**Heavy-load indoor transfer vehicle**

**Who needs it**
- Machine builders and press shops that move single heavy loads between halls without rails or cranes.
- Each vehicle is built to order for one site. About 12 a year.

**Load and deck**
- Payload 40 t, on rigid bases at least 2.2 x 1.4 m.
- Load centre up to 200 mm off the middle, lengthwise.
- Flat deck, at least 3.9 x 1.4 m and at most 280 mm high, to pass under load stands.

**Size and mass**
- At most 5.0 x 2.1 m overall, everything included.
- At most 4 t empty, for the hall crane.

**Movement**
- Drives in any direction and turns on the spot, fully loaded.
- At least 0.4 m/s loaded and 0.5 m/s empty.
- Loaded, stops within 400 mm from top speed.
- Can be towed when its power is dead.

**Site**
- Level concrete, 5 to 40 °C, with joints and dips up to 5 mm.
- At least 20 mm of ground clearance under load.
- Water may be spilled on the deck.

**Energy**
- 3.5 h of running per charge, loaded out and empty back in equal time.
- Site chargers give 48 V and 50 A; full charge within 10 h.

**Safety and service**
- People walk nearby: ISO 3691-4 applies, with protection on all four sides.
- Batteries and electronics come out with the vehicle standing on its wheels.

**Maker**
- A special-vehicle builder with cutting, forming, welding, machining, painting and electrical assembly. Outside suppliers offer castings, forgings, gears, heat treatment, mouldings, printed parts and circuit boards.

**Design reasoning**

**1. What 40 t means at the floor**

I allow 3.2 t for the empty vehicle. The wheels then carry 43.2 t x 9.81 = 424 kN. The deck limit allows wheels of about 200 mm. I estimate that a polyurethane tread of that size, 116 mm wide, bears 24 kN at walking pace.

- Sixteen wheels would carry 26.5 kN each, which is too much.
- Twenty would carry 21.2 kN, and pass the limit once the load is off centre.
- Twenty-four carry 17.7 kN. A load 200 mm off centre adds 3.6 kN at the end stations: 21.3 kN. The test weights are drawn 255 mm off centre, which makes it 22.3 kN.

So there are twelve stations of two wheels, at X = ±300, ±1230 and ±1830 mm.

**2. Steering without a steering motor**

Mecanum wheels would put each wheel's load on one or two small rollers. A steered wheel with its own slewing motor needs a second drive where there is no height. I use pairs of separately driven wheels under a free slewing ring. Running them against each other steers the pair: 143 N m / 0.1 m x 0.175 m x 2 = 500 N m rated. The treads are crowned by 0.5 mm to ease this.

Ten stations are driven and two are casters with 60 mm of trail. Stopping at 0.8 m/s² takes 34.6 kN. Rolling resistance, taken as 1.5 %, gives 6.4 kN of it, which leaves 141 N m for each of twenty wheels. Eight driven stations would need 176 N m, over the reducer's 160. The casters also free two equipment places, for the battery junction and the navigation computer.

**3. A spine, because the wheels swing out**

Side beams would be the stiffest frame, but a wheel's outer corner sweeps 252 mm round an axis only 240 mm inside the deck's edge. The strength therefore lies in two box beams beside a centre channel, between a 20 mm deck and a 12 mm floor plate.

- Main bending: with a 2.2 m base, stations outside it bend the middle by about 112 kN m. The section, less the hatch width, has I = 269 x 10⁶ mm⁴. Stress in the floor plate is 112 x 10⁶ x 154 / (269 x 10⁶) = 64 MPa.
- Ribs: between two heavy-end wells, 41.4 kN at 280 mm gives 11.6 kN m. The 12 x 188 mm root alone sees 164 MPa. If one rib took all 65.2 kN of a pair on a 5 mm step, it would see 258 MPa, against a yield of 355. S355 suits both.

**4. Springs between the wheels**

Only 30 mm lies between tread and deck, too little for a sprung plate above the slewing ring. The springs go below the ring.

- A 70 mm rocker pin slides on two 40 mm posts and lets the axle rock ±3°, so that both wheels share the load.
- Twelve disc springs on each post give 2.25 kN/mm. Travel from the rated load is 11 mm up and 18 mm down.
- Below the discs' preload, a wave spring keeps an empty vehicle's wheels on the floor.
- A seat 1 mm too low would change a wheel's load by about 2.25 kN. All twelve seats are therefore faced level with one another after welding, from 20 to 15 mm.

**5. A drive that fits beside and inside the wheel**

| Item | Value |
|---|---|
| Servo motor, 48 V, 1 kW | 3.18 N m at 3,000 rpm |
| Gears 24/51/48 teeth and 25:1 planetary reducer | 50:1 |
| At the wheel, 90 % efficiency | 143 N m rated, 286 peak |
| Reducer | 160 N m rated, 288 peak |
| Wheel speed | 60 rpm, 0.63 m/s |
| Spring-applied brake | 4 x 50 = 200 N m |

The reducer lies in a hollow spindle. Two 32918 taper roller bearings carry the wheel, with their middle 3 mm from the tread's, so no weight reaches the gears. The vertical load alone stresses the spindle to about 20 MPa where the bearing seat begins. The 51-tooth idler puts the motor 174 mm from the axle, which leaves about 4 mm between motor and disc springs.

Steering at a standstill under 40 t should take 170 to 230 N m a wheel. That is above the rating and below the peak, for the 3 s of a quarter turn.

**6. Endless swivels and their leads**

Flexible leads would limit the turning angle. A slip ring inside the slewing ring of each driven station passes 48 V, CAN and the brake supply. Motor leads run in a clamped groove, then in a free loop that takes up suspension travel. Under the deck, leads lie in soft straps that open by hand, so plugs stay on.

**7. Energy and stopping**

Four 48 V, 90 Ah packs hold 360 Ah. Loaded running needs 6.4 kN x 0.5 m/s / 0.8 plus 0.5 kW, about 95 A; empty running needs about 18 A. The vehicle goes to charge at 20 %, so equal times give 288 / 57 = 5 h.

Two laser scanners stand at opposite corners, each watching one end and one side. Their mirrors lie at Y = 865 mm, outside the 853 mm that the casters sweep. The shelves set the overall width. Motors brake first; then torque is cut and the brakes close. If that ramp fails, the brakes alone give 40 kN, or 0.93 m/s².

**8. Making twelve a year**

- Frame plates: laser or plasma cut and welded. No dies or patterns are needed, and a customer's changes are easy.
- Posts, doors and brackets: cut and bent S235.
- Axle blocks, turntables, gear cases and covers: milled C45. Castings would still need every bore and face machined.
- Guide posts, rocker pins and spindles: turned 42CrMo4.
- Drive gears: hobbed and case-hardened 16MnCr5.
- Treads: hot-cast polyurethane, bonded to knurled steel cores.
- Equipment trays: one drilled aluminium pattern for all six places.
- Bought: motors, reducers, bearings, springs, slip rings, batteries, scanners and controls.

**9. Assembly and service**

1. Weld the frame upside down on its deck, relieve its stresses, machine the seats and paint.
2. Build the axles on the bench, with reducers, gears, motors and wheels.
3. Fit battery sockets, lamps, scanners and bumpers to the frame. Then fit slip rings, slewing rings and turntables to its underside, and after them posts and springs.
4. Slide each axle onto its posts, fit the stop washers and circlips, and plug in its leads.
5. Turn the frame upright. Fit trays, electronics, batteries, doors and hatches, and last the plugs in the deck's lifting threads.
6. Test the stop circuit, then load in steps of 10 t.

In service, a pack slides out sideways once its door and four standoffs are off. Electronics lift out through six hatches. Hatch seals and channel drains deal with spilled water. Four M24 set screws on sealing tape, 1 mm below the deck's face, plug its lifting threads, which would otherwise lead water into box beams without drains. They come out only to make room for the crane's eye bolts.

**10. Check against the brief**

| Target | Verdict |
|---|---|
| 40 t, 200 mm off centre | 21.3 kN a wheel standing. A sideways stop at 0.8 m/s², with the load's centre 0.9 m up as drawn, adds 32 x 0.9 / 1.12 / 12 = 2.1: 23.4 kN, or 24.4 with the weights where they are drawn, against an estimated 24. Not shown until the compound below is chosen; tread to be tested |
| Base 2.2 x 1.4 m | Main beams and ribs met by calculation; local deck bending to be worked out, then tested |
| Deck size and height | Met: 4.4 x 1.6 m, 250 mm loaded, about 255 empty |
| Overall size | Met: 4.46 x 1.83 m, over bumpers and scanner shelves |
| Empty mass | Met by estimate: 3.2 t; to be weighed |
| Any direction, turning on the spot | Layout met; loaded steering to be tested |
| Speed | Met: 0.5 m/s loaded, 0.63 empty; rolling loaded takes 6.4 kN x 0.1 m / 20 = 32 N m a wheel, of 143 rated |
| Stop within 400 mm | 311 mm calculated from 0.63 m/s; to be tested |
| Towing when dead | M24 points, and sockets where a hand-held 24 V pack releases the brakes; pull to be tested. Missed if the power dies with driven pairs crosswise: they have no trail, so a pull does not line them up. A means to turn and hold them by hand must be added |
| Joints and dips of 5 mm | Travel met. Tread load missed by estimate: a 5 mm step across the path lifts both wheels of a heavy-end pair and loads each with up to 21.3 + 5 x 2.25 = 32.6 kN for a moment, against 24. The compound must be chosen for 33 kN with its supplier; a harder one presses more on the floor. To be tested |
| Clearance of 20 mm | Met on a level floor: 29.5 mm nominal, about 25 at the heavy end with the tread squashed. Over a 5 mm step about 25 - 5 = 20 mm is left, with nothing to spare: to be measured under full load. The bump stop would leave 29.5 - 11 = 18.5 mm, less the tread's squash, but this floor does not drive the springs that far: the heavy end takes (21.3 - 17.7) / 2.25 = 1.6 of the 11 mm, and the step at most 5 |
| 3.5 h | About 5 h calculated; to be tested |
| Charge in 10 h | 360 / 50 = 7.2 h calculated; to be tested |
| ISO 3691-4 | Scanners are laid out for all four sides; conformity is not shown. The risk assessment and each safety function's performance level have to be worked out. To be tested |
| Service on its wheels | Met for the batteries and the electronics in the channel; missed for the drives built into the motors, which are reached from below. Their screws and plugs must be made reachable from the wells' open sides, with the station turned a quarter, so that the motors come out there; room for the key has to be tried |
| Spilled water, 5 to 40 °C | Hatch seals, channel drains and plugs in the lifting threads fitted; to be tested. The temperature range is not shown: how warm the electronics get in the closed channel at 40 °C has to be calculated |

**Trade-offs I accept**

- Loaded running without empty returns lasts only 288 / 95 = 3.0 h.
- Only 2.3 mm of steel separates the axle bolts' holes from the gear room.
- The caster block is milled on all six faces, which takes many set-ups.

To the buyer: the model that follows lacks three changes that the table asks for: a tread compound chosen for 33 kN, motors that come out at the wells' open sides, and a means to line up the driven pairs for towing. I release it only once all three are made.

design.py (build123d, millimetres) builds the pieces and their assembly, and ends with product, the parts list, where each made piece names the folder of its shop programs. Its other words: bodies: what moves as one, the first standing still; joins: how the copies of a body hold; joints: a tree, each at 0 in the pose drawn; stops: copies that meet at the end of a range; couples: gears, screws, belts and cables; followers: pushed along until they touch; rolls: how it runs on the floor; springs: their two ends; cables: drawn only; order: each copy with the way it comes from, and how far; show: about six seconds of the product at work; along: threaded on before the wire is fixed; carries: the load of its use; yearly: how many are made in a year; spec: the ratings, loads, sizes and flows of such a product; drives: what moves each axis; tools: tool points with their payload. Part 1 of 4:

FILE: design.py
"""Heavy-load indoor transfer vehicle: a welded flat deck on ten differential drive modules and two casters."""

import math

from build123d import *


# ---------------------------------------------------------------- deck and frame
DECK_L, DECK_H, DECK_T, DECK_R = 4400, 250, 20, 10
DECK_W = 1600  # width
SIDE_Y, UNDER = DECK_W / 2, DECK_H - DECK_T
STATIONS = (300, 1230, 1830)  # wheel stations, each way from the middle
ROW_Y = 560  # swivel axes
PAIR_X, BAY_X = (STATIONS[1] + STATIONS[2]) / 2, (STATIONS[0] + STATIONS[1]) / 2
END_X, PLATE_T = 2150, 10  # inner face of the end plates; webs, walls and ends
CLEARANCE, FLOOR_T, FLOOR_Y = 30, 12, 288
FLOOR_Z = CLEARANCE + FLOOR_T
WEB_H = UNDER - FLOOR_Z
INNER_WEB_Y, OUTER_WEB_Y, SPLICE_X = 180, 270, 1350  # two box beams beside a centre channel
BEAM_Y = OUTER_WEB_Y + PLATE_T
DIAPHRAGM_XS = (-PAIR_X, -585, 0, 585, PAIR_X)
WINDOW_W, WINDOW_Z, WINDOW_H, WINDOW_R = 300, 160, 104, 15  # cable way through each diaphragm
RIB_T, RIB_KNEE = 12, 120
POST_W, POST_Z, POST_T, POST_D, POST_R = 160, 80, 4, 35, 6
FOOT_W, FOOT_SET, FOOT_D = 140, 18, 17  # set-back foot under the middle post
STOP_Z, STOP_WINDOW, STOP_HOLE = 170, 80, 22.3  # stop button in a 22 mm panel hole; the window of the middle post leaves finger room round its head
STOP_SET, STOP_BRACKET, STOP_ROOM = 26, (100, 90), (145, 96)  # set back, so that a passing load doesn't shear it off
CORNER_W, CORNER_Z, CORNER_T = 100, 55, 6
BAY_W, BAY_FLOOR_W, JAMB_W, JAMB_Y, SILL_Y, SILL_D = 350, 382, 65, 755, 797, 55  # battery bays
DOOR_W, DOOR_T, DOOR_R, DOOR_GAP = 490, 2, 2, 2
DOOR_Z, DOOR_SET, DOOR_RETURN, DOOR_RELIEF = 82, 18, 20, 10
DOOR_SCREWS = [(x, z) for x in (-215, 215) for z in (112, 200)]
HATCH_XS, HATCH_L, HATCH_W, HATCH_R, HATCH_GAP = (295, 1200, 1840), 480, 370, 12, 3
HATCH_SCREWS, HATCH_TAP = (434, 300), 16
HATCH_SEAL, HATCH_SEAL_Z = (4.5, 10), 6  # foam strip round each hatch, squeezed by a third
DRAIN_D, DRAIN_XS = 12, [x - 250 for x in HATCH_XS]  # one in each compartment of the centre channel
LEDGE_W, LEDGE_T, LEDGE_LAP = 55, 12, 18
LIFT_AT, LIFT_D, LIFT_NECK, LIFT_H, LIFT_THREAD = (1420, 230), 60, 40, 36, 24  # for M24 eye bolts
LIFT_PLUG = 30  # length of the set screws that keep water out of the deck's lifting threads
TOW_AT = (330, 170)  # the same bosses in the end plates
SLEEVE_D, SLEEVE_WALL, SLEEVE_L, SLEEVE_Z, SLEEVE_PLAY = 48.3, 2.6, 106, 185, 1
SLEEVE_BUSH, GROMMET = (39, SLEEVE_D - 2 * SLEEVE_WALL, 10, 48), (6, 10, 8, 14)  # bore, outside, length and collar
LOOM_X, CORNER_LOOM_X = 225, 2105  # where looms cross the beams: from each station, and at the ends
SLEEVE_XS = (*(x - LOOM_X for x in STATIONS), BAY_X, CORNER_LOOM_X)
STRAP_AT, STRAP_W, STRAP_SPAN, STRAP_DROP, STRAP_FOOT, STRAP_T = (165, 110), 20, 30, 9, 20, 1.5  # _AT: from the swivel axis, along and across
STRAP_JOG, STRAP_LIP = 30, 11  # degrees; the lip returns toward the plate and shuts the leads in

# ---------------------------------------------------------------- swivel
MODULE, BACKLASH = 2, 0.1  # all gears
RING_TEETH, RING_OD, RING_PITCH, RING_BORE = 104, 200, 162, 124  # the wheels rise past its teeth
RING_TOP, RING_H, RING_FACE, RING_STEP, RING_SINK = 218, 26, 18, 2, 9
RING_SCREWS, RING_OUTER_PCD, RING_INNER_PCD = 12, 184, 139
SEAT_D, SEAT_T, SEAT_BORE, SEAT_FILLET, SEAT_STOCK = 214, 15, 80, 5, 5  # the stock takes up what the frame warps in welding
SEAT_Z = UNDER - SEAT_T
SEAT_SLOT, SEAT_CLAMPS = 26, ((0, -55), (0, 55))
TABLE_T, TABLE_D, TABLE_L, TABLE_W, TABLE_R, TABLE_BORE = 18, 164, 280, 104, 12, 68
TABLE_FLARE, TABLE_EAR, TABLE_ARM = (64, 36, -58), (-116, 90), ((107, -126), (138, -126), (138, -92), (126, -74))  # where it widens; corners for a clamp and the encoder
TABLE_TOP = RING_TOP - RING_H - RING_STEP
TABLE_Z = TABLE_TOP - TABLE_T
PILOT_H, TABLE_SINK, TRAIL, CASTER_ENDS = 3, 11.5, 60, (-89, 198)
CASTER_AT = (1237, 572)  # in the middle of its well, which the trailing wheels just clear
SLIP_Z, SLIP_TOP, SLIP_FLANGE, SLIP_PCD, SLIP_SINK = 145, 212, (72, 72, 6), 86, 6  # slip ring: its case turns with the module
SLIP_SHAFT, SLIP_HEAD, SLIP_LEADS_Z = 30, (44, 30, 14), 222
SLIP_GLAND, SLIP_SOCKET_ANGLE, SLIP_SOCKET_Z = 8, -31, 166  # potted outlets of the motors' leads; the encoder's socket
ENCODER_PLUG = (8, 7, 9, 28)  # M8 x 1: thread and its length, body and its length
GROOVE_ANGLE, GROOVE_W, GROOVE_DEEP = -30, 18, 12  # takes the motors' leads across the turntable, above springs and axle
GROOVE_Z, GROOVE_LEADS = TABLE_TOP - GROOVE_DEEP, {"power": (10, -3.5), "bus": (6, 5)}  # diameter, and place across the groove
CLAMP_AT, CLAMP, CLAMP_R, CLAMP_SCREWS, CLAMP_TONGUE, CLAMP_SQUEEZE, CLAMP_NUT = 135, (12, 38, 6), 3, 28, 7, 0.5, (4, 7, 3.2)
ARM_AT, ARM_W, ARM_T, ARM_SCREWS = 55, 26, 1.5, 14  # its torque arm
ENCODER_TEETH, ENCODER_D, ENCODER_L, ENCODER_SINK, ENCODER_PCD = 52, 36, 42, 13, 28
ENCODER_PILOT, ENCODER_SHAFT, ENCODER_FLAT, ENCODER_HUB_D, ENCODER_HUB_H, ENCODER_FACE = 16, 10, 4.5, 25, 9, 8
ENCODER_SET_SCREW, ENCODER_GLAND = 8, (12, 10, 9)  # gland: diameter, length, and height above the encoder's end
ENCODER_ANGLE = -42  # it hangs in the free corner between a motor and a wheel, with nothing under it
ENCODER_POCKET = ENCODER_D + 1
ENCODER_AT, ENCODER_Z = MODULE * (RING_TEETH + ENCODER_TEETH) / 2, TABLE_Z + ENCODER_SINK

# ---------------------------------------------------------------- suspension and rocker
# Two stages on each post. Preloaded disc springs carry the load: 8 kN on their tie screws (17 % of the cone, 290 MPa), 18 kN as drawn,
# 22.1 kN at the heavy end (48 %, 885 MPa), 24.5 kN there in a sideways stop (54 %, with 8 of travel left), and 41 kN at the bump stop.
# Below the preload a wave spring presses the wheel into a dip.
BUMP, REBOUND, ROCK = 11, 18, 3  # from the rated load; the empty vehicle stands 4.5 higher, and follows a dip of 13.5
GUIDE_X, GUIDE_D, GUIDE_FLANGE_T, GUIDE_SINK, RUNNING = 90, 40, 10, 3, 0.05
GUIDE_RELIEF, GUIDE_RELIEF_R = 38, 1.5
GUIDE_BOLT, GUIDE_BOLT_SINK, GUIDE_END = 16, 20, 6
GUIDE_CLIP_T, GUIDE_GROOVE = 1.75, (37.5, 1.85)  # DIN 471
GUIDE_BUSH = (GUIDE_D, 44, 30)  # ISO 3547: bore, outside, length
DISCS, DISC_OD, DISC_ID, DISC_T, STACK_H = 12, 80, 41, 5, 72.5  # DIN 2093 A 80 in series: 80.4 free, 60 flat
GUIDE_FLANGE_D = DISC_OD - 0.3  # with play in its pocket, so that the rocker pin lines both posts up before they are bolted tight
WAVE_ID, WAVE_OD, WAVE_H = 42, 54, 6.6
TIE_D, TIE_L, TIE_THREAD, TIE_THREAD_L, TIE_HEAD, TIE_KEY = 10, 90, 8, 13, (16, 7), 5  # ISO 7379
TIE_SPAN, TIE_HOLE, TIE_EAR, TIE_ANGLE, CASTER_TIE_ANGLE = 104, 10.5, 23, 120, 90
WASHER_T, STOP_WASHER_T, WASHER_D, WASHER_BORE = 6, 3, 56, 40.5
PIN_D, PIN_L, PIN_UPPER, PIN_LOWER, PIN_ROUND = 70, 250, 4.5, 25.5, 98  # its flats lie so far from its axis
KEEPER, KEEPER_R, KEEPER_Z, KEEPER_SINK, KEEPER_TAP, KEEPER_PLAY = (28, 36, 18), 8, 28, 12.5, 26, 0.2
STACK_TOP = TABLE_Z + GUIDE_SINK - GUIDE_FLANGE_T
PIN_Z = STACK_TOP - STACK_H - WASHER_T - PIN_UPPER
UNLOADED = PIN_Z + PIN_UPPER - (TABLE_Z - TIE_L)  # so far a spring seat follows the pin, until it lies on the heads of its tie screws
GUIDE_Z = PIN_Z - PIN_LOWER - REBOUND - STOP_WASHER_T - GUIDE_END
GUIDE_L = TABLE_Z + GUIDE_SINK - GUIDE_Z
ROCKER_BUSH = (PIN_D, 75, 30)  # ISO 3547
BLOCK_L, BLOCK_W, TROUGH_W, TROUGH_Z, TROUGH_R = 96, 124, 84, 128, 3
BLOCK_TOP = TABLE_Z - BUMP
SPIGOT_D, SPIGOT_H = 40, 6
AXLE_BOLTS, AXLE_TAP = (72, 98), 27.5

# ---------------------------------------------------------------- wheel
WHEEL_D, CORE_D, CAP_D = 200, 176, 154
WHEEL_W, WHEEL_AT = 120, 115  # _AT: along the axle from the middle of the module
HUB_AT, SKIRT_BORE = 135, 156  # the rim reaches in over the spindle's flange
AXLE_Z = WHEEL_D / 2
TREAD_EDGE, RIM_EDGE, CAP_T, CAP_SET, CAP_PCD, CAP_SCREWS = 3, 1.5, 11, 1, 138, 6
TREAD_W, CROWN = 116, 0.5  # crowned, so that a loaded module can be steered on the spot
CAP_SINK, CAP_TAP = 6.5, 15
CAP_AT = WHEEL_AT + WHEEL_W - CAP_SET - CAP_T
TAPER_BORE, TAPER_OD, TAPER_T, TAPER_CUP, TAPER_RACE = 90, 125, 23, 18, (57, 60.5)  # 32918
SHOULDER_AT, RIB_W, RIB_BORE = 150, 10, 116
CUP_AT = SHOULDER_AT + TAPER_T
NUT_AT, NUT_OD, NUT_H, NUT_PITCH = CUP_AT + RIB_W + TAPER_T, 120, 16, 2  # M90 x 2
SEAL_D, SEAL_W, SEAL_SET = 100, 12, 1
END_CAP_W, END_CAP_WALL = 10, 2.5  # closes the bore of a spindle that has no reducer

# ---------------------------------------------------------------- wheel drive
COVER_AT, COVER_T, CASE_T, CASE_DEEP = BLOCK_W / 2, 12, 38, 26
CASE_AT, COVER_SPIGOT_H = COVER_AT + COVER_T, 2
CASE_HALF, CASE_NECK, CASE_REACH, CASE_TOP, CASE_BOTTOM, CASE_RAMP, CASE_R = 62, 59, 220, 72, -57, 20, 12
CASE_SCREWS, CASE_DOWEL, DOWEL_D = ((-208, 60), (-208, -45), (-140, 60), (-140, -45)), (-174, -38), 8
SMALL_PRESS, END_FLOAT = 0.02, 0.1  # of the dowel and the idler's bearing
PINION_TEETH, IDLER_TEETH, GEAR_TEETH, REDUCER_RATIO, TRAIN_ANGLE = 24, 51, 48, 25, 177  # 50:1
GEAR_AT, PINION_W, GEAR_W, GEAR_ROOM = 77, 20, 18, 2
SHAFT_D, KEY_W, KEY_TOP, KEYWAY_TOP = 19, 6, 12, 12.3  # DIN 6885, H7/h6: the gears slide on cold, with retaining compound
SHAFT_SHOULDER_D, SHAFT_SHORT, SHAFT_TAP = 24, 1, 16  # a screw in the DIN 332 M6 centre draws each gear against the shoulder
GEAR_HUB_D, PINION_HUB, GEAR_HUB, SHAFT_WASHER, WASHER_ROOM = 32, 12, 6, (6.6, 26, 3), (30, 6)
IDLER_BEARING, IDLER_LIP, IDLER_LIP_BORE = (20, 42, 12), 3, 36  # 6004
IDLER_BEARING_AT = GEAR_AT + PINION_W - IDLER_LIP - IDLER_BEARING[2]
CLIP_T, CLIP_GROOVE_D, CLIP_GROOVE_W = 1.75, 44.5, 1.85  # DIN 472
COLLAR_D, IDLER_STUB, BEARING_PLAY = 26, 16, 0.02
SPINDLE_AT, FLANGE_T, FLANGE_D, FLANGE_SINK = CASE_AT + CASE_T, 21, 152, 12.5
REGISTER_D, REGISTER_H, REGISTER_SINK, RELIEF_W, RELIEF_D = 102, 4, 4.2, 4, 87
REDUCER_D, REDUCER_L, REDUCER_FLANGE, REDUCER_FLANGE_T, REDUCER_PCD = 80, 104, 100, 6, 90
REDUCER_TAP, CASE_SINK, MOUTH_D, MOUTH_L = 13, 6.5, 81, 8
REDUCER_DOWEL, REDUCER_DOWEL_L = 6, 16  # ISO 8752 spring pins in H12 holes
REDUCER_DOWEL_WALL, REDUCER_DOWEL_SLOT, REDUCER_DOWEL_TAPER = 1.2, 0.72, 1.3
OUTPUT_D, OUTPUT_L, OUTPUT_PCD, OUTPUT_GAP, OUTPUT_BEARING = 60, 21, 44, 1, (68, 6)
DRIVE_PINS, DRIVE_PIN_D, DRIVE_PIN_L, DRIVE_PIN_PLAY = 6, 10, 8, 0.1  # they float in the cap
REDUCER_AT, OUTPUT_AT = SPINDLE_AT - REGISTER_H, CAP_AT - OUTPUT_GAP
INPUT_END = GEAR_AT + SHAFT_SHORT - REDUCER_AT
COVER_SPIGOT_D = MODULE * (GEAR_TEETH + 2) + 2 * GEAR_ROOM
MOTOR_SIZE, MOTOR_L, MOTOR_FLANGE, MOTOR_PILOT, MOTOR_PCD, MOTOR_SHAFT = 80, 220, 7, 70, 90, 35  # 80 mm servo flange
MOTOR_BOX, MOTOR_BOX_AT, SOCKET_SWING = (28, 8, 70), 46, 45  # its two angled sockets stand on top, swung outward
# Each socket: behind the flange, above the shaft, thread and reach; each plug: diameter, length and depth of its nut
MOTOR_SOCKETS, MOTOR_PLUGS = {"power": (27, 74, 23, 36), "bus": (65, 72, 12, 20)}, {"power": (26, 60, 12), "bus": (15, 46, 8)}
MOTOR_TORQUE, MOTOR_RPM, EFFICIENCY = 3.18, 3000, 0.9
RATIO = REDUCER_RATIO * GEAR_TEETH / PINION_TEETH

# ---------------------------------------------------------------- fittings on the outside
LAMP_W, LAMP_H, LAMP_D, LAMP_Z, LAMP_EAR = 80, 92, 24, 131, 16  # amber lamp in each corner panel
LAMP_SCREWS = [(LAMP_W / 2 + x, LAMP_Z - LAMP_EAR / 2) for x in (-24, 24)]  # from the end plate
BEACON_AT, BEACON, BEACON_SCREWS = (755, 180), (70, 88, 30), 64  # green lamp on each end of the end plates
SCANNER_AT = (2170, 865)  # its mirror lies outside the end, and outside all that the running gear sweeps (y = 853)
SCANNER, SCANNER_BASE, SCANNER_WINDOW = (80, 80, 95), 50, (76, 62)  # as the smallest safety scanners are sold
SCANNER_SCREWS, SCANNER_GLAND = (56, 56), (-28, 8, 12)  # gland: across, height and length
SHELF_IN, SHELF_RIM, SHELF_R, SHELF_Z = 165, 10, 12, CLEARANCE + PLATE_T
BUMPER_Z, BUMPER, BUMPER_SCREWS, BUMPER_LEAD = 76, (1540, 30, 70), (-620, -130, 130, 620), 60
GUIDE_SENSOR_Z, GUIDE_SENSOR, GUIDE_SENSOR_SCREWS = 45, (200, 26, 22), 180
PANEL_Z, PANEL, PANEL_SCREWS, PANEL_WINDOW, PANEL_R = 161, (380, 130, 3), (336, 104), (310, 96), 8
PANEL_XS = {"stop": -120, "sonar": -55, "release": -28, "camera": 0, "third": 62, "fourth": 126}
RELEASE_DROP = -30  # the socket that releases the brakes lies below the row
ISOLATOR_DEEP, BARREL_DEEP = 52, 36  # behind the panel
ISOLATOR_D, ISOLATOR_FLANGE, ISOLATOR_SCREWS, ISOLATOR_STEM = 58, (68, 68, 5), (54, 54), (12, 20)
SONAR_D, CAMERA_D, SOCKET_D, NECK_D = 18, 30, 36, 22
EARTH_AT, EARTH_W, EARTH_T, EARTH_TAIL = (-560, 75), 25, 3, 30  # antistatic strap behind each end plate

# ---------------------------------------------------------------- electrics
BATTERY, BATTERY_EARS, STANDOFF_L = (340, 455, 175), (464, 122, 3), 30
PACK_PLUG_D, PACK_PLUG_L, PACK_KEY, PACK_PIN = 28, 36, (4, 3), (6, 22)
DOCK_D, DOCK_HEAD, DOCK_FUNNEL, DOCK_TAIL, DOCK_NUT_H, DOCK_GAP = 42, 52, 5, 12, 8, 6  # the gap takes up the frame's tolerance
DOCK_PEG_AT, DOCK_PEG, DOCK_EAR = 40, (10, 11), (16, 6)  # a peg in the web keeps the socket upright
DOCK_RISE = JAMB_Y + PLATE_T - BATTERY[1] - (INNER_WEB_Y + BEAM_Y + SLEEVE_L) / 2  # from the sleeve to the back of the pack
DOCK_FLOOR = DOCK_RISE - DOCK_GAP - PACK_PLUG_L
POLE_D, POLE_SET, POLES = 9, 6, ((-7.5, 0), (7.5, 0))
SIGNAL_D, SIGNAL_PIN, SIGNALS = 3, (1.5, 16), [(x, y) for x in (-3, 3) for y in (-9.5, 9.5)]  # CAN pair, its ground and the wake contact; they meet last
TRAY, TRAY_R, TRAY_SCREWS = (400, 344, 8), 8, (370, 320)
TRAY_TOP = FLOOR_Z + TRAY[2]
DRIVE, DRIVE_SCREWS, DRIVE_U, DRIVE_V = (200, 120, 46), (184, 90), -90, 90
SLOT_U, SLOT_PITCH, SLOT_SCREWS, UNIT_FOOT, PLUG_H = 110, 100, 84, 5, 10
BOARD, BOARD_SCREWS, BOARD_V, BOARD_LIFT = (160, 200, 1.6), (150, 190), -50, 10
BOARD_PROP = (26, 20)  # a post beside the plug in its middle
UNIT_L, UNIT_W, UNIT_H = 100, 80, 40  # a unit that takes one slot of a tray
STUD_PITCH, STUD_Z, BUSBAR_W, BUSBAR_T, LUG_REACH, LUG_H = 44, 46, 25, 5, 24, 20
# Plugs on top of each unit: along and across its tray, and diameter
PLUGS = {
    "Drive supply": [(-10, -30, 14), (-10, 0, 14), (-10, 30, 14), (22, 0, 14), (55, 0, 20), (55, -36, 14), (55, 36, 14)],
    "Battery junction": [(x, y, 26) for x in (-55, 0, 55) for y in (-36, 0, 36)] + [(x, y, 12) for x in (-28, 28) for y in (-52, 18, 52)],
    "Navigation computer": [(x, y, 14) for x in (20, 55) for y in (-42, -14, 14, 42)],
    "Fuse block": [(x, y, 26) for x in (-17, 17) for y in (-110, -66, -22, 22, 66, 110)] + [(0, 0, 14)],
    "Sensor hub": [(x, y, 14) for x in (-17, 17) for y in (-70, -42, -14, 14, 42, 70)],
    "Safety controller": [(x, y, 14) for x in (-17, 17) for y in (-70, -42, -14, 14, 42, 70)],
    "Converter": [(0, -24, 14), (0, 0, 14), (0, 24, 14)],
    "Brake converter": [(0, -20, 18), (0, 20, 18)],
    "Wireless link": [(0, -24, 14), (0, 0, 10), (0, 24, 14)],
    "Inertial unit": [(0, 0, 12)],
}
BOARD_PLUGS = {"supply": (0, -83), "bus a": (-64, 15), "bus b": (64, 15), "computer": (64, -40), "inertial": (-64, -40),
               "brake supply": (0, 83), "brake control": (0, 29), "release a": (-30, 83), "release b": (30, 83)}
POWER_PLUGS, POWER_PITCH, POWER_PEG = ("brake supply", "release a", "release b"), 5.7, (6.17, 3.18, 3)  # Mega-Fit headers; place and hole of their pegs

# ---------------------------------------------------------------- the load
WEIGHT, WEIGHT_X, WEIGHTS = (2440, 1596, 324), -255, 4
HANDLE_XS, HANDLE_Z, HANDLE = (-490, 490), 155, (165, 60, 22)
SHEET_T, SHEET_IN, HEM_W, HEM_DROOP = 2, 5, 40, 10
# Each fold: where it lies, its length, and its rise on the deck and at the hem
SHEET_FOLDS = ((-2020, 240, 14, 14), (-1660, 240, 14, 14), (-1220, 200, 0, 4), (-1000, 200, 0, 4), (-280, 260, 0, 30), (100, 260, 0, 35),
               (600, 260, 0, 30), (920, 260, 0, 30), (1260, 260, 25, 25), (1640, 260, 25, 25), (2000, 260, 14, 14))

# ---------------------------------------------------------------- stop button, as sold
EMERGENCY_STOP_D = 22  # threaded body in the hole
EMERGENCY_STOP_COLLAR = 29.5  # collar diameter
EMERGENCY_STOP_COLLAR_H = 11  # collar height
EMERGENCY_STOP_HEAD = 40  # mushroom head diameter
EMERGENCY_STOP_HEAD_H = 19  # head height
EMERGENCY_STOP_RISE = 39  # head's top above the panel
EMERGENCY_STOP_TRAVEL = 5  # travel to the latch
EMERGENCY_STOP_PANEL = 2  # panel thickness that it is drawn for
EMERGENCY_STOP_MAX_PANEL = 5  # thickest panel
EMERGENCY_STOP_NUT = 29  # fixing ring diameter
EMERGENCY_STOP_NUT_H = 6  # fixing ring height
EMERGENCY_STOP_DEEP = 47  # depth behind the panel's front
EMERGENCY_STOP_BLOCK_W = 10  # width of one contact block
EMERGENCY_STOP_BLOCK_L = 38  # length of the contact blocks
EMERGENCY_STOP_BLOCKS = 2  # contact blocks side by side
EMERGENCY_STOP_SCREW = 5.5  # head of a terminal screw, turned from behind

# Screws that clamp steel are class 10.9; those of the modules are set with thread locker.
# Head diameter, key size, clearance hole and counterbore for each thread
HEAD = {3: 5.5, 4: 7, 5: 8.5, 6: 10, 8: 13, 10: 16, 12: 18, 16: 24}
KEY = {3: 2.5, 4: 3, 5: 4, 6: 5, 8: 6, 10: 8, 12: 10, 16: 14}
CLEAR = {3: 3.4, 4: 4.5, 5: 5.5, 6: 6.6, 8: 9, 10: 11, 12: 13, 16: 17.5}
COUNTERBORE = {5: 10, 6: 11, 8: 14, 12: 19, 16: 26}
PITCH = {3: 0.5, 4: 0.7, 5: 0.8, 6: 1, 8: 1.25, 10: 1.5, 12: 1.75, 16: 2, 24: 3}
SUNK = 2.24  # ISO 10642 head over thread
LEAD_IN, EDGE = 0.5, 1  # chamfers
REGISTER_PLAY, CUP_PRESS = 0.15, 0.06  # large milled registers; bearing cups in a turning hub

UP = (Align.CENTER, Align.CENTER, Align.MIN)
DOWN = (Align.CENTER, Align.CENTER, Align.MAX)
CORNER = (Align.MIN, Align.MIN)


def polar(radius, angle):
    return radius * math.cos(math.radians(angle)), radius * math.sin(math.radians(angle))


def turned(x, y, angle):
    return polar(math.hypot(x, y), math.degrees(math.atan2(y, x)) + angle)


def circle_of(diameter, count, start=0):
    return [polar(diameter / 2, start + 360 * k / count) for k in range(count)]


def corners_of(length, width, x=0, y=0):
    return [(x + i * length / 2, y + j * width / 2) for i in (-1, 1) for j in (-1, 1)]


def tie_holes(trail, angle):
    return [(trail + way * GUIDE_X + x, y) for way in (-1, 1) for x, y in circle_of(TIE_SPAN, 2, angle)]


IDLER_XY = polar(MODULE * (GEAR_TEETH + IDLER_TEETH) / 2, TRAIN_ANGLE)
MOTOR_XY = polar(MODULE * (GEAR_TEETH + 2 * IDLER_TEETH + PINION_TEETH) / 2, TRAIN_ANGLE)
MOTOR_HOLES = [(MOTOR_XY[0] + x, MOTOR_XY[1] + y) for x, y in circle_of(MOTOR_PCD, 4, 45)]
RING_OUTER_HOLES = circle_of(RING_OUTER_PCD, RING_SCREWS, 180 / RING_SCREWS)
RING_INNER_HOLES = circle_of(RING_INNER_PCD, RING_SCREWS, 180 / RING_SCREWS)
SLIP_HOLES, ARM_HOLES = circle_of(SLIP_PCD, 4, GROOVE_ANGLE + 45), [(-ARM_AT, way * ARM_SCREWS / 2) for way in (-1, 1)]
ENCODER_XY = polar(ENCODER_AT, ENCODER_ANGLE)
ENCODER_HOLES = [turned(ENCODER_AT + x, y, ENCODER_ANGLE) for x, y in circle_of(ENCODER_PCD, 3)]
CLAMP_HOLES = [turned(x, y, GROOVE_ANGLE) for x, y in corners_of(2 * CLAMP_AT, CLAMP_SCREWS)]
REDUCER_HOLES, REDUCER_DOWELS = circle_of(REDUCER_PCD, 4, 45), circle_of(REDUCER_PCD, 2, 90)
OUTPUT_HOLES, CAP_HOLES = circle_of(OUTPUT_PCD, DRIVE_PINS), circle_of(CAP_PCD, CAP_SCREWS)
SLOT_HOLES = [(SLOT_U + i * SLOT_SCREWS / 2, j * SLOT_PITCH) for j in (-1, 0, 1) for i in (-1, 1)]
DRIVE_HOLES = [p for way in (-1, 1) for p in corners_of(*DRIVE_SCREWS, DRIVE_U, way * DRIVE_V)]
BOARD_POSTS = [(i * BOARD_SCREWS[0] / 2, j * BOARD_SCREWS[1] / 2) if i or j else BOARD_PROP for i in (-1, 0, 1) for j in (-1, 0, 1)]
BOARD_HOLES = [(SLOT_U + x, BOARD_V + y) for x, y in BOARD_POSTS]
FLOOR_HOLES = [p for x in HATCH_XS for p in corners_of(*TRAY_SCREWS, x)]
LEDGE_HOLES = [(HATCH_SCREWS[0] / 2 - HATCH_L / 2 - LEDGE_LAP + LEDGE_W / 2, way * HATCH_SCREWS[1] / 2) for way in (-1, 1)]
JAMB_HOLES = [(x - (BAY_W + JAMB_W) / 2, z - FLOOR_Z) for x, z in DOOR_SCREWS if x > 0]
BEACON_HOLES = [(way * BEACON_AT[0], BEACON_AT[1] + j * BEACON_SCREWS / 2) for way in (-1, 1) for j in (-1, 1)]
SCANNER_HOLES = corners_of(*SCANNER_SCREWS)
ISOLATOR_HOLES = corners_of(*ISOLATOR_SCREWS, PANEL_XS["third"])
TOW_HOLES = [(way * TOW_AT[0], TOW_AT[1]) for way in (-1, 1)]
GUIDE_SENSOR_HOLES = [(i * GUIDE_SENSOR_SCREWS / 2, GUIDE_SENSOR_Z + 5) for i in (-1, 1)]
END_TAPS = [*BEACON_HOLES, *GUIDE_SENSOR_HOLES, *corners_of(*PANEL_SCREWS, 0, PANEL_Z), EARTH_AT]
END_LEADS = [(-BEACON_AT[0], BEACON_AT[1]), BEACON_AT, (BUMPER_LEAD, BUMPER_Z), (0, GUIDE_SENSOR_Z + 6)]


# ================================================================ frame
def make_deck_plate():
    """A quarter of the deck, from the middle of the vehicle; the notches pair up into hatch openings."""
    with BuildPart() as plate:
        with BuildSketch() as outline:
            Rectangle(DECK_L / 2, SIDE_Y, align=CORNER)
            fillet(outline.vertices().group_by(Axis.X)[-1].sort_by(Axis.Y)[-1], DECK_R)
            with Locations(*[(x, 0) for x in HATCH_XS]):
                RectangleRounded(HATCH_L, HATCH_W, HATCH_R, mode=Mode.SUBTRACT)
            with Locations(LIFT_AT):
                Circle(LIFT_NECK / 2 + 1, mode=Mode.SUBTRACT)
        extrude(amount=DECK_T / 2, both=True)
    return plate.part


def make_hatch():
    with BuildPart() as hatch:
        with BuildSketch():
            RectangleRounded(HATCH_L - 2 * HATCH_GAP, HATCH_W - 2 * HATCH_GAP, HATCH_R - HATCH_GAP)
        extrude(amount=DECK_T)
        with Locations(Pos(0, 0, DECK_T)), Locations(*corners_of(*HATCH_SCREWS)):
            CounterSinkHole(CLEAR[10] / 2, SUNK * 10 / 2, counter_sink_angle=90)
        with Locations((0, 0, DECK_T)):
            Cylinder(10 / 2, HATCH_TAP, align=DOWN, mode=Mode.SUBTRACT)  # blind M10 for a lifting eye
    return hatch.part


def make_hatch_seal():
    """Stuck round the hatch's edge; drawn at its free thickness."""
    with BuildPart() as seal:
        with BuildSketch():
            for grown, mode in ((HATCH_SEAL[0] - HATCH_GAP, Mode.ADD), (-HATCH_GAP, Mode.SUBTRACT)):
                RectangleRounded(HATCH_L + 2 * grown, HATCH_W + 2 * grown, HATCH_R + grown, mode=mode)
        extrude(amount=HATCH_SEAL[1])
    return seal.part


def make_hatch_ledge():
    with BuildPart() as ledge:
        Box(LEDGE_W, 2 * INNER_WEB_Y, LEDGE_T, align=UP)
        with Locations(*LEDGE_HOLES):
            Hole(10 / 2)
    return ledge.part


def web(start, end, *pegs):
    """The part of a beam's web between two places along the vehicle, with holes for the pegs of battery sockets."""
    with BuildPart() as plate:
        with BuildSketch():
            with Locations((start, 0)):
                Rectangle(end - start, WEB_H, align=CORNER)
            with Locations(*[(way * x, SLEEVE_Z + SLEEVE_PLAY / 2 - FLOOR_Z) for x in SLEEVE_XS for way in (-1, 1) if start < way * x < end]):
                Circle((SLEEVE_D + SLEEVE_PLAY) / 2, mode=Mode.SUBTRACT)
            for x in pegs:
                with Locations((x, SLEEVE_Z - DOCK_PEG_AT - FLOOR_Z)):
                    Circle(DOCK_PEG[0] / 2, mode=Mode.SUBTRACT)
        extrude(amount=PLATE_T / 2, both=True)
    return plate.part


def make_middle_web():
    return web(-SPLICE_X, SPLICE_X, -BAY_X, BAY_X)


def make_end_web():
    return web(SPLICE_X, END_X)


def make_floor_plate():
    """Bottom flange of both beams and floor of the centre channel, half the length."""
    with BuildPart() as plate:
        Box(END_X, 2 * FLOOR_Y, FLOOR_T, align=(Align.MIN, Align.CENTER, Align.MIN))
        with Locations(*FLOOR_HOLES):
            Hole(6 / 2)
        with Locations(*[(x, 0) for x in DRAIN_XS]):
            Hole(DRAIN_D / 2)
    return plate.part


def make_diaphragm():
    with BuildPart() as plate:
        with BuildSketch():
            Rectangle(2 * INNER_WEB_Y, WEB_H, align=(Align.CENTER, Align.MIN))
            with Locations((0, WINDOW_Z - FLOOR_Z)):
                RectangleRounded(WINDOW_W, WINDOW_H, WINDOW_R, mode=Mode.SUBTRACT)
        extrude(amount=PLATE_T / 2, both=True)
    return plate.part


def make_beam_diaphragm():
    """Closes a box beam at a load point; the hole vents it."""
    with BuildPart() as plate:
        with BuildSketch():
            Rectangle(OUTER_WEB_Y - INNER_WEB_Y - PLATE_T, WEB_H)
            Circle(PLATE_T, mode=Mode.SUBTRACT)
        extrude(amount=PLATE_T / 2, both=True)
    return plate.part


def make_rib():
    """Carries the deck between the two wells of a pair; x runs across the vehicle, y up."""
    with BuildPart() as rib:
        with BuildSketch():
            Polygon((BEAM_Y, FLOOR_Z), (FLOOR_Y, FLOOR_Z), (FLOOR_Y + RIB_KNEE, POST_Z), (SIDE_Y - POST_T, POST_Z), (SIDE_Y - POST_T, UNDER), (BEAM_Y, UNDER), align=None)
        extrude(amount=RIB_T / 2, both=True)
    return rib.part


def make_middle_rib():
    """The deeper rib of the middle pair, notched for the stop button."""
    face, foot = SIDE_Y - POST_T, SIDE_Y - FOOT_SET - POST_T
    with BuildPart() as rib:
        with BuildSketch():
            Polygon((BEAM_Y, FLOOR_Z), (foot, FLOOR_Z), (foot, POST_Z), (face, POST_Z), (face, UNDER), (BEAM_Y, UNDER), align=None)
            with Locations((face, STOP_Z)):
                RectangleRounded(2 * STOP_ROOM[0], STOP_ROOM[1], RIB_T, mode=Mode.SUBTRACT)
        extrude(amount=RIB_T / 2, both=True)
    return rib.part


def bent_section(points, thickness, radius):
    """The section of a sheet whose middle runs through the points, with that inside radius at each bend."""
    with BuildSketch() as section:
        with BuildLine():
            FilletPolyline(*points, radius=radius + thickness / 2)
        trace(line_width=thickness)
    return section.sketch


def channel(width, height, depth, *holes):
    """Its face lies on y = 0, with its flanges toward +y; each hole has a height and a diameter."""
    half, mid = (width - POST_T) / 2, POST_T / 2
    with BuildPart() as sheet:
        extrude(bent_section([(-half, depth), (-half, mid), (half, mid), (half, depth)], POST_T, POST_R), height, dir=(0, 0, 1))
        for z, diameter in holes:
            with Locations(Plane.XZ), Locations((0, z)):
                Hole(diameter / 2)
    return sheet.part


def make_post():
    return channel(POST_W, UNDER - POST_Z, POST_D)


def make_middle_post():
    return channel(POST_W, UNDER - POST_Z, POST_D, (STOP_Z - POST_Z, STOP_WINDOW))


def make_stop_bracket():
    return channel(*STOP_BRACKET, STOP_SET, (STOP_BRACKET[1] / 2, STOP_HOLE))


def make_post_foot():
    """An angle: the upright leg's face lies on x = 0, the lip points to +x."""
    mid = POST_T / 2
    with BuildPart() as foot:
        extrude(bent_section([(-mid, POST_Z - CLEARANCE), (-mid, mid), (FOOT_D, mid)], POST_T, POST_R), FOOT_W / 2, both=True)
    return foot.part


def make_bay_wall():
    with BuildPart() as wall:
        Box(JAMB_Y - BEAM_Y, WEB_H, PLATE_T, align=(Align.MIN, Align.MIN, Align.CENTER))
    return wall.part


def make_bay_floor():
    """Its wide front edge is the lip under the door."""
    with BuildPart() as floor:
        with BuildSketch() as outline:
            with Locations((0, FLOOR_Y)):
                Rectangle(BAY_FLOOR_W, SILL_Y - FLOOR_Y, align=(Align.CENTER, Align.MIN))
            with Locations((0, SILL_Y)):
                Rectangle(DOOR_W, SILL_D, align=(Align.CENTER, Align.MAX))
            fillet(outline.vertices().filter_by_position(Axis.Y, FLOOR_Y + 1, SILL_Y), FLOOR_T / 2)
        extrude(amount=FLOOR_T)
    return floor.part


def make_jamb():
    with BuildPart() as jamb:
        Box(JAMB_W, WEB_H, PLATE_T, align=(Align.CENTER, Align.MIN, Align.CENTER))
        with Locations(*JAMB_HOLES):
            Hole(6 / 2)
    return jamb.part


def make_bay_door():
    """The face lies on z = 0 and y is the height above the floor; the lower strip and both ends fold back to -z."""
    mid, top = DOOR_T / 2, UNDER - DOOR_GAP
    flat, half = DOOR_W - 2 * (DOOR_T + DOOR_R), DOOR_W / 2 - mid
    step = [(top, -mid), (DOOR_Z + mid, -mid), (DOOR_Z + mid, -DOOR_SET - mid), (FLOOR_Z + DOOR_GAP, -DOOR_SET - mid)]
    ends = [(-half, -DOOR_RETURN), (-half, -mid), (half, -mid), (half, -DOOR_RETURN)]
    with BuildPart() as door:
        extrude(Plane.YZ * bent_section(step, DOOR_T, DOOR_R), flat / 2, both=True)
        extrude(Plane.XZ.offset(-top) * bent_section(ends, DOOR_T, DOOR_R), top - DOOR_Z - DOOR_RELIEF, dir=(0, -1, 0))
        with Locations(*DOOR_SCREWS):
            Hole(CLEAR[6] / 2)
    return door.part


def make_end_plate():
    """x runs across the vehicle, y up and z outward; the foot at one end carries the scanner's shelf."""
    knee = FLOOR_Y + CORNER_Z - CLEARANCE
    half = [(FLOOR_Y, CLEARANCE), (knee, CORNER_Z), (SIDE_Y, CORNER_Z), (SIDE_Y, UNDER)]
    heel = SCANNER_AT[1] - SHELF_IN
    foot = [(heel - CORNER_Z + SHELF_Z, CORNER_Z), (heel, SHELF_Z), (SIDE_Y, SHELF_Z)]
    with BuildPart() as plate:
        with BuildSketch():
            Polygon(*half[:2], *foot, half[-1], *[(-x, y) for x, y in half[::-1]], align=None)
            with Locations((0, PANEL_Z)):
                RectangleRounded(*PANEL_WINDOW, PANEL_R, mode=Mode.SUBTRACT)
            with Locations(*TOW_HOLES):
                Circle(LIFT_NECK / 2 + 1, mode=Mode.SUBTRACT)
        extrude(amount=PLATE_T)
        with Locations(*END_TAPS):
            Hole(5 / 2)
        with Locations(*END_LEADS):
            Hole(GROMMET[1] / 2)
        with Locations(*[(x, BUMPER_Z) for x in BUMPER_SCREWS]):
            Hole(CLEAR[6] / 2)
    return plate.part


def make_corner_panel():
    """x runs from the end plate, y up; the notch takes the lamp."""
    with BuildPart() as panel:
        with BuildSketch():
            Polygon((0, CORNER_Z), (CORNER_W, CORNER_Z), (CORNER_W, UNDER), (0, UNDER), align=None)
            with Locations((0, LAMP_Z)):
                Rectangle(LAMP_W, LAMP_H, align=CORNER, mode=Mode.SUBTRACT)
        extrude(amount=CORNER_T / 2, both=True)
        with Locations(*LAMP_SCREWS):
            Hole(4 / 2)
    return panel.part


def make_scanner_shelf():
    """Welded under the foot of an end plate; it carries the scanner, at the origin, and its rim fends knocks off it."""
    back, front, side = -SCANNER[0] / 2 - SHELF_RIM, SCANNER[0] / 2, SCANNER[1] / 2 + SHELF_RIM
    with BuildPart() as shelf:
        with BuildSketch():
            with Locations((back, -SHELF_IN)):
                RectangleRounded(front - back, SHELF_IN + side, SHELF_R, align=CORNER)
        extrude(amount=PLATE_T)
        with Locations(*[Pos(x, y) * Rot(180, 0, 0) for x, y in SCANNER_HOLES]):
            CounterSinkHole(CLEAR[5] / 2, SUNK * 5 / 2, counter_sink_angle=90)
    return shelf.part


def end_panel(third, fourth):
    holes = {"stop": STOP_HOLE, "sonar": SONAR_D + 0.3, "release": NECK_D + 0.3, "camera": CAMERA_D + 0.3, "third": third + 0.3, "fourth": fourth + 0.3}
    with BuildPart() as panel:
        with BuildSketch():
            RectangleRounded(*PANEL[:2], PANEL_R)
        extrude(amount=PANEL[2])
        with Locations(*corners_of(*PANEL_SCREWS)):
            Hole(CLEAR[5] / 2)
        for name, diameter in holes.items():
            with Locations((PANEL_XS[name], RELEASE_DROP if name == "release" else 0)):
                Hole(diameter / 2)
    return panel.part


def make_control_panel():
    return end_panel(NECK_D, NECK_D)


def make_power_panel():
    with BuildPart() as panel:
        add(end_panel(ISOLATOR_D, SOCKET_D))
        with Locations(*ISOLATOR_HOLES):
            Hole(4 / 2)
    return panel.part


def make_cable_sleeve():
    with BuildPart() as sleeve:
        Cylinder(SLEEVE_D / 2, SLEEVE_L)
        Hole(SLEEVE_D / 2 - SLEEVE_WALL)
    return sleeve.part


def make_cable_strap():
    """A soft tab, welded on by one foot, which lies on y = 0. It is lifted by hand, so that leads go in with their plugs on, and pressed shut again."""
    mid, half = STRAP_T / 2, STRAP_SPAN / 2
    heel = half + (STRAP_DROP - STRAP_T) / math.tan(math.radians(STRAP_JOG))
    line = [(heel + STRAP_FOOT, -mid), (heel, -mid), (half, mid - STRAP_DROP), (-half, mid - STRAP_DROP)]
    lip = Vector(line[-1]) + polar(STRAP_LIP, 180 - STRAP_JOG)
    with BuildPart() as strap:
        extrude(bent_section([*line, lip], STRAP_T, STRAP_T), STRAP_W / 2, both=True)
    return strap.part


def make_lifting_boss():
    """Its flange bears behind the deck or the end plate; the eye bolt's collar seats on its neck."""
    with BuildPart() as boss:
        Cylinder(LIFT_D / 2, LIFT_H - DECK_T, align=UP)
        Cylinder(LIFT_NECK / 2, LIFT_H, align=UP)
        ends = boss.edges().filter_by(GeomType.CIRCLE).sort_by(Axis.Z)
        chamfer([ends[0], ends[-1]], EDGE)
        Hole(LIFT_THREAD / 2)
    return boss.part


def seat_outline():
    """A ring, slit for the slip ring's leads."""
    with BuildSketch() as outline:
        Circle(SEAT_D / 2)
        Circle(SEAT_BORE / 2, mode=Mode.SUBTRACT)
        Rectangle(SEAT_D, SEAT_SLOT, align=(Align.MIN, Align.CENTER), mode=Mode.SUBTRACT)
        fillet([v for v in outline.vertices() if abs(v.Y) > 1], SEAT_FILLET)
    return outline.sketch


def make_module_seat():
    """Welded under the deck; z = 0 is its lower face."""
    with BuildPart() as seat:
        extrude(seat_outline(), SEAT_T)
        Cylinder((RING_OD + REGISTER_PLAY) / 2, RING_TOP - SEAT_Z, align=UP, mode=Mode.SUBTRACT)  # register of the slewing ring
        with Locations(*RING_OUTER_HOLES):
            Hole(8 / 2)
        with Locations(*ARM_HOLES):
            Hole(5 / 2)
        with Locations(*SEAT_CLAMPS):
            Hole(CLEAR[6] / 2)  # for the mill's clamps
    return seat.part


def make_tray():
    with BuildPart() as tray:
        with BuildSketch():
            RectangleRounded(*TRAY[:2], TRAY_R)
        extrude(amount=TRAY[2])
        with Locations(*corners_of(*TRAY_SCREWS)):
            Hole(CLEAR[6] / 2)
        with Locations(*DRIVE_HOLES, *SLOT_HOLES):
            Hole(5 / 2)
        with Locations(*BOARD_HOLES):
            Hole(3 / 2)
    return tray.part


def make_busbar():
    span = SLOT_PITCH - STUD_PITCH
    with BuildPart() as bar:
        with BuildSketch():
            SlotCenterToCenter(span, BUSBAR_W, rotation=90)
        extrude(amount=BUSBAR_T)
        with GridLocations(0, span, 1, 2):
            Hole(CLEAR[8] / 2)
    return bar.part

def make_controller_board():
    with BuildPart() as board:
        Box(*BOARD, align=UP)
        with Locations(*BOARD_POSTS):
            Hole(3.2 / 2)
        with Locations(*[BOARD_PLUGS[name] for name in POWER_PLUGS]), Locations(*[(way * POWER_PEG[0], -POWER_PEG[1]) for way in (-1, 1)]):
            Hole(POWER_PEG[2] / 2)
    return board.part


# ================================================================ swivel and suspension
def gear_outline(teeth):
    """Involute teeth of 20 degrees, one of them on +x."""
    pitch = MODULE * teeth / 2
    base, root, tip = pitch * math.cos(math.radians(20)), pitch - 1.25 * MODULE, pitch + MODULE

    def involute(radius):
        angle = math.acos(min(base / radius, 1))
        return math.degrees(math.tan(angle) - angle)

    def flank(radius, tooth, way):
        half = math.degrees((math.pi * MODULE / 2 - BACKLASH) / (2 * pitch)) + involute(pitch) - involute(radius)
        return polar(radius, 360 * tooth / teeth + way * half)

    edges = []
    for k in range(teeth):
        for way in (-1, 1):
            edges.append(Edge.make_three_point_arc(*[flank(r, k, way) for r in (max(root, base), pitch + MODULE / 5, tip)]))
            if base > root:
                edges.append(Edge.make_line(flank(root, k, way), flank(base, k, way)))
        edges += [Edge.make_line(flank(tip, k, -1), flank(tip, k, 1)), Edge.make_line(flank(root, k, 1), flank(root, k + 1, -1))]
    return Face(Wire.combine(edges)[0])


def table_outline():
    """Narrow beside the gear covers, which rise past it, and wide over the free corners."""
    end, narrow, wide = TABLE_L / 2, TABLE_W / 2, TABLE_D / 2
    half = [(end, -narrow), (end, narrow), *zip(TABLE_FLARE, (narrow, wide, wide))]
    with BuildSketch() as outline:
        Polygon(*half, TABLE_EAR, *[(-x, -y) for x, y in half], *TABLE_ARM, align=None)
        fillet(outline.vertices(), TABLE_R)
    return outline.sketch


def caster_outline():
    with BuildSketch() as outline:
        with Locations((sum(CASTER_ENDS) / 2, 0)):
            RectangleRounded(CASTER_ENDS[1] - CASTER_ENDS[0], TABLE_D, TABLE_R)
    return outline.sketch


def swivel_plate(outline, trail, tie_angle):
    """Hangs under the slewing ring and carries both guide posts; z = 0 is its lower face."""
    with BuildPart() as plate:
        extrude(outline, TABLE_T)
        Cylinder((RING_BORE - RUNNING) / 2, TABLE_T + PILOT_H, align=UP)
        chamfer(plate.edges().group_by(Axis.Z)[-1], LEAD_IN)
        with Locations(*[Pos(x, y) * Rot(180, 0, 0) for x, y in RING_INNER_HOLES]):
            CounterBoreHole(CLEAR[8] / 2, COUNTERBORE[8] / 2, TABLE_SINK)
        with Locations(*[Pos(trail + way * GUIDE_X, 0) * Rot(180, 0, 0) for way in (-1, 1)]):
            CounterBoreHole(GUIDE_BOLT / 2, DISC_OD / 2, GUIDE_SINK)
        with Locations(*tie_holes(trail, tie_angle)):
            Hole(TIE_THREAD / 2)
    return plate.part


def make_turntable():
    with BuildPart() as table:
        add(swivel_plate(table_outline(), 0, TIE_ANGLE))
        Hole(TABLE_BORE / 2)  # centres the slip ring
        with Locations((0, 0, TABLE_T + PILOT_H)):
            Cone(TABLE_BORE / 2, TABLE_BORE / 2 + LEAD_IN, LEAD_IN, align=DOWN, mode=Mode.SUBTRACT)
        with Locations(*[Pos(x, y) * Rot(180, 0, 0) for x, y in SLIP_HOLES]):
            CounterBoreHole(CLEAR[5] / 2, COUNTERBORE[5] / 2, SLIP_SINK)
        with Locations(Pos(*ENCODER_XY) * Rot(180, 0, 0)):
            CounterBoreHole(ENCODER_PILOT / 2, ENCODER_POCKET / 2, ENCODER_SINK)
        with Locations(Pos(0, 0, TABLE_T)), Locations(*ENCODER_HOLES):
            CounterSinkHole(CLEAR[3] / 2, SUNK * 3 / 2, TABLE_T - ENCODER_SINK, 90)
        with Locations(Pos(0, 0, TABLE_T - GROOVE_DEEP) * Rot(0, 0, GROOVE_ANGLE)):
            Box(2 * TABLE_L, GROOVE_W, TABLE_T, align=UP, mode=Mode.SUBTRACT)
        with Locations(*CLAMP_HOLES):
            Hole(CLEAR[4] / 2)
    return table.part


def make_lead_clamp():
    """Its tongue presses a motor's two leads on the groove's floor; z = 0 lies on the turntable."""
    with BuildPart() as clamp:
        with BuildSketch():
            RectangleRounded(*CLAMP[:2], CLAMP_R)
        extrude(amount=CLAMP[2])
        Box(CLAMP[0], GROOVE_W - LEAD_IN, CLAMP_TONGUE, align=DOWN)
        with BuildSketch(Plane.YZ):
            for diameter, across in GROOVE_LEADS.values():
                with Locations((across, diameter - CLAMP_SQUEEZE - GROOVE_DEEP)):
                    Rectangle(diameter + 2 * EDGE, diameter, align=(Align.CENTER, Align.MAX))
        extrude(amount=CLAMP[0], both=True, mode=Mode.SUBTRACT)
        with GridLocations(0, CLAMP_SCREWS, 1, 2):
            Hole(CLEAR[4] / 2)
        with BuildSketch(Plane.XY.offset(CLAMP[2])), GridLocations(0, CLAMP_SCREWS, 1, 2):
            RegularPolygon(CLAMP_NUT[1] / 2 + REGISTER_PLAY, 6, major_radius=False)  # keeps a nut from turning
        extrude(amount=-CLAMP_NUT[2], mode=Mode.SUBTRACT)
    return clamp.part


def make_caster_plate():
    """Its posts stand behind the swivel axis, so that the undriven wheels trail."""
    return swivel_plate(caster_outline(), TRAIL, CASTER_TIE_ANGLE)


def make_guide_post():
    """Its bolt draws the flange into the plate; the springs bear on the flange too. z = 0 is its lower end."""
    under = GUIDE_L - GUIDE_FLANGE_T
    with BuildPart() as guide:
        Cylinder((GUIDE_D - RUNNING) / 2, under, align=UP)
        chamfer(guide.edges().group_by(Axis.Z)[0], EDGE)
        with Locations((0, 0, under)):
            Cylinder(GUIDE_FLANGE_D / 2, GUIDE_FLANGE_T, align=UP)
        chamfer(guide.edges().group_by(Axis.Z)[-1], LEAD_IN)
        with Locations((0, 0, under - GUIDE_RELIEF_R)):  # round relief for the grinding wheel
            Cylinder(GUIDE_RELIEF / 2 + GUIDE_RELIEF_R, GUIDE_RELIEF_R, align=UP)
            Torus(GUIDE_RELIEF / 2 + GUIDE_RELIEF_R, GUIDE_RELIEF_R, mode=Mode.SUBTRACT)
        with Locations((0, 0, GUIDE_END - GUIDE_GROOVE[1])):
            add(ring(GUIDE_GROOVE[0], WASHER_D, GUIDE_GROOVE[1]), mode=Mode.SUBTRACT)
        with Locations(Rot(180, 0, 0)):
            CounterBoreHole(CLEAR[GUIDE_BOLT] / 2, COUNTERBORE[GUIDE_BOLT] / 2, GUIDE_BOLT_SINK)
    return guide.part


def ring(bore, outside, length):
    with BuildPart() as bush:
        Cylinder(outside / 2, length, align=UP)
        Hole(bore / 2)
    return bush.part


def make_spring_seat():
    """The rocker pin lifts it under load; unloaded it hangs on two tie screws and keeps the discs preloaded. The wave spring stands in its bore."""
    with BuildPart() as seat:
        with BuildSketch() as outline:
            Circle(DISC_OD / 2)
            SlotCenterToCenter(TIE_SPAN, TIE_EAR)
            fillet([v for v in outline.vertices() if abs(v.X) < DISC_OD / 2], TABLE_R)
        extrude(amount=WASHER_T)
        Hole(WAVE_OD / 2 + LEAD_IN)
        with GridLocations(TIE_SPAN, 0, 2, 1):
            Hole(TIE_HOLE / 2)
    return seat.part


def make_stop_washer():
    return ring(WASHER_BORE, WASHER_D, STOP_WASHER_T)


def make_rocker_pin():
    """The axle rocks on its middle; its flat ends slide on the guide posts and carry the springs."""
    with BuildPart() as pin:
        Cylinder((PIN_D - RUNNING) / 2, PIN_L, rotation=(0, 90, 0))
        chamfer(pin.edges().filter_by(GeomType.CIRCLE), EDGE)
        with GridLocations(PIN_ROUND + PIN_L / 2, 0, 2, 1), Locations((0, 0, PIN_UPPER + PIN_D / 2), (0, 0, -PIN_LOWER - PIN_D / 2)):
            Box(PIN_L / 2, PIN_D, PIN_D, mode=Mode.SUBTRACT)
        with GridLocations(2 * GUIDE_X, 0, 2, 1):
            Hole(GUIDE_BUSH[1] / 2)
        with Locations((0, 0, KEEPER_Z)):
            Box(KEEPER[0], PIN_D, PIN_D, align=UP, mode=Mode.SUBTRACT)  # groove for the keeper
            Cylinder(12 / 2, KEEPER_TAP, align=DOWN, mode=Mode.SUBTRACT)
    return pin.part


def keeper_outline():
    with BuildSketch() as outline:
        RectangleRounded(KEEPER[0] - RUNNING, KEEPER[1], KEEPER_R)
    return outline.sketch


def make_keeper():
    """Lies in the rocker pin's groove and passes the wheels' pull and braking on from the axle."""
    with BuildPart() as keeper:
        extrude(keeper_outline(), KEEPER[2])
        with Locations((0, 0, KEEPER[2])):
            CounterBoreHole(CLEAR[12] / 2, COUNTERBORE[12] / 2, KEEPER_SINK)
    return keeper.part


def keeper_slot():
    """The keeper slides between its sides; its ends stop the rocker's swing."""
    half = KEEPER[1] / 2 * math.cos(math.radians(ROCK)) + (KEEPER_Z + KEEPER[2]) * math.sin(math.radians(ROCK))
    with BuildSketch() as slot:
        RectangleRounded(KEEPER[0] + KEEPER_PLAY, 2 * half, KEEPER_R)
    return slot.sketch


def rocker_block(width):
    """The middle of an axle, about the wheels' axis; the rocker pin runs along x below it."""
    with BuildPart() as block:
        with Locations((0, 0, CLEARANCE - AXLE_Z)):
            Box(BLOCK_L, width, BLOCK_TOP - CLEARANCE, align=UP)
        with Locations((0, 0, TROUGH_Z - AXLE_Z)):
            Box(BLOCK_L, TROUGH_W, WHEEL_D, align=UP, mode=Mode.SUBTRACT)  # room for the slip ring and its leads
        fillet(block.edges().filter_by(Axis.X).filter_by_position(Axis.Z, TROUGH_Z - AXLE_Z - 1, TROUGH_Z - AXLE_Z + 1), TROUGH_R)
        with Locations(Pos(0, 0, PIN_Z - AXLE_Z) * Rot(0, 90, 0)):
            Hole(ROCKER_BUSH[1] / 2)
        chamfer(block.edges().filter_by(GeomType.CIRCLE).filter_by(lambda e: e.radius > PIN_D / 2), LEAD_IN)
        extrude(keeper_slot(), TROUGH_Z - AXLE_Z, mode=Mode.SUBTRACT)
        with Locations(*[Rot(0, 0, turn) * Plane.XZ.offset(width / 2).location for turn in (0, 180)]), Locations(*corners_of(*AXLE_BOLTS)):
            Cylinder(12 / 2, AXLE_TAP, align=DOWN, mode=Mode.SUBTRACT)
    return block.part


def make_axle_block():
    with BuildPart() as block:
        add(rocker_block(BLOCK_W))
        with Locations(*[Rot(0, 0, turn) * Plane.XZ.offset(BLOCK_W / 2).location for turn in (0, 180)]):
            Cylinder((SPIGOT_D - RUNNING) / 2, SPIGOT_H, align=UP)  # centres a gear cover
        chamfer([*block.edges().group_by(Axis.Y)[0], *block.edges().group_by(Axis.Y)[-1]], LEAD_IN)
    return block.part


def make_caster_block():
    """As wide as an axle block with both its gear cases: the spindles bolt straight on."""
    with BuildPart() as block:
        add(rocker_block(2 * SPINDLE_AT))
        with Locations(*[Rot(0, 0, turn) * Plane.XZ.offset(SPINDLE_AT).location for turn in (0, 180)]):
            Cylinder(REGISTER_D / 2, REGISTER_SINK, align=DOWN, mode=Mode.SUBTRACT)
    return block.part


def make_encoder_pinion():
    with BuildPart() as pinion:
        Cylinder(ENCODER_HUB_D / 2, ENCODER_HUB_H, align=UP)
        extrude(Pos(0, 0, ENCODER_HUB_H) * gear_outline(ENCODER_TEETH), ENCODER_FACE, dir=(0, 0, 1))
        Hole(ENCODER_SHAFT / 2)
        with Locations(Pos(0, 0, ENCODER_HUB_H / 2) * Rot(0, 90, 0)):
            Cylinder(4 / 2, ENCODER_HUB_D, align=UP, mode=Mode.SUBTRACT)  # set screw
    return pinion.part


# ================================================================ wheel drive: z runs outward along the axle, y up
def case_outline():
    knee = -CASE_HALF - CASE_RAMP
    with BuildSketch() as outline:
        Polygon((CASE_HALF, -CASE_HALF), (CASE_HALF, CASE_NECK), (-CASE_HALF, CASE_NECK), (knee, CASE_TOP), (-CASE_REACH, CASE_TOP),
                (-CASE_REACH, CASE_BOTTOM), (knee, CASE_BOTTOM), (-CASE_HALF, -CASE_HALF), align=None)
        fillet(outline.vertices(), CASE_R)
    return outline.sketch


def gear_room():
    with BuildSketch() as room:
        for centre, teeth in (((0, 0), GEAR_TEETH), (IDLER_XY, IDLER_TEETH), (MOTOR_XY, PINION_TEETH)):
            with Locations(centre):
                Circle(MODULE * (teeth / 2 + 1) + GEAR_ROOM)
        fillet([v for v in room.vertices() if -CASE_REACH < v.X < 0 and abs(v.Y - v.X * MOTOR_XY[1] / MOTOR_XY[0]) > 2 * GEAR_ROOM + 8], GEAR_ROOM)
    return room.sketch


def make_gear_cover():
    """Closes the greased gear case on the inner side, on liquid sealant, and carries the motor."""
    with BuildPart() as cover:
        extrude(case_outline(), COVER_T)
        Cylinder((COVER_SPIGOT_D - REGISTER_PLAY) / 2, COVER_T + COVER_SPIGOT_H, align=UP)  # takes the wheel's load from the case
        chamfer(cover.edges().group_by(Axis.Z)[-1], LEAD_IN)
        for places, diameter in (([(0, 0)], SPIGOT_D), ([MOTOR_XY], MOTOR_PILOT), ([IDLER_XY], IDLER_STUB), ([CASE_DOWEL], DOWEL_D - SMALL_PRESS),
                                 (corners_of(*AXLE_BOLTS), CLEAR[12]), ([*CASE_SCREWS, *MOTOR_HOLES], 6)):
            with Locations(*places):
                Hole(diameter / 2)
    return cover.part
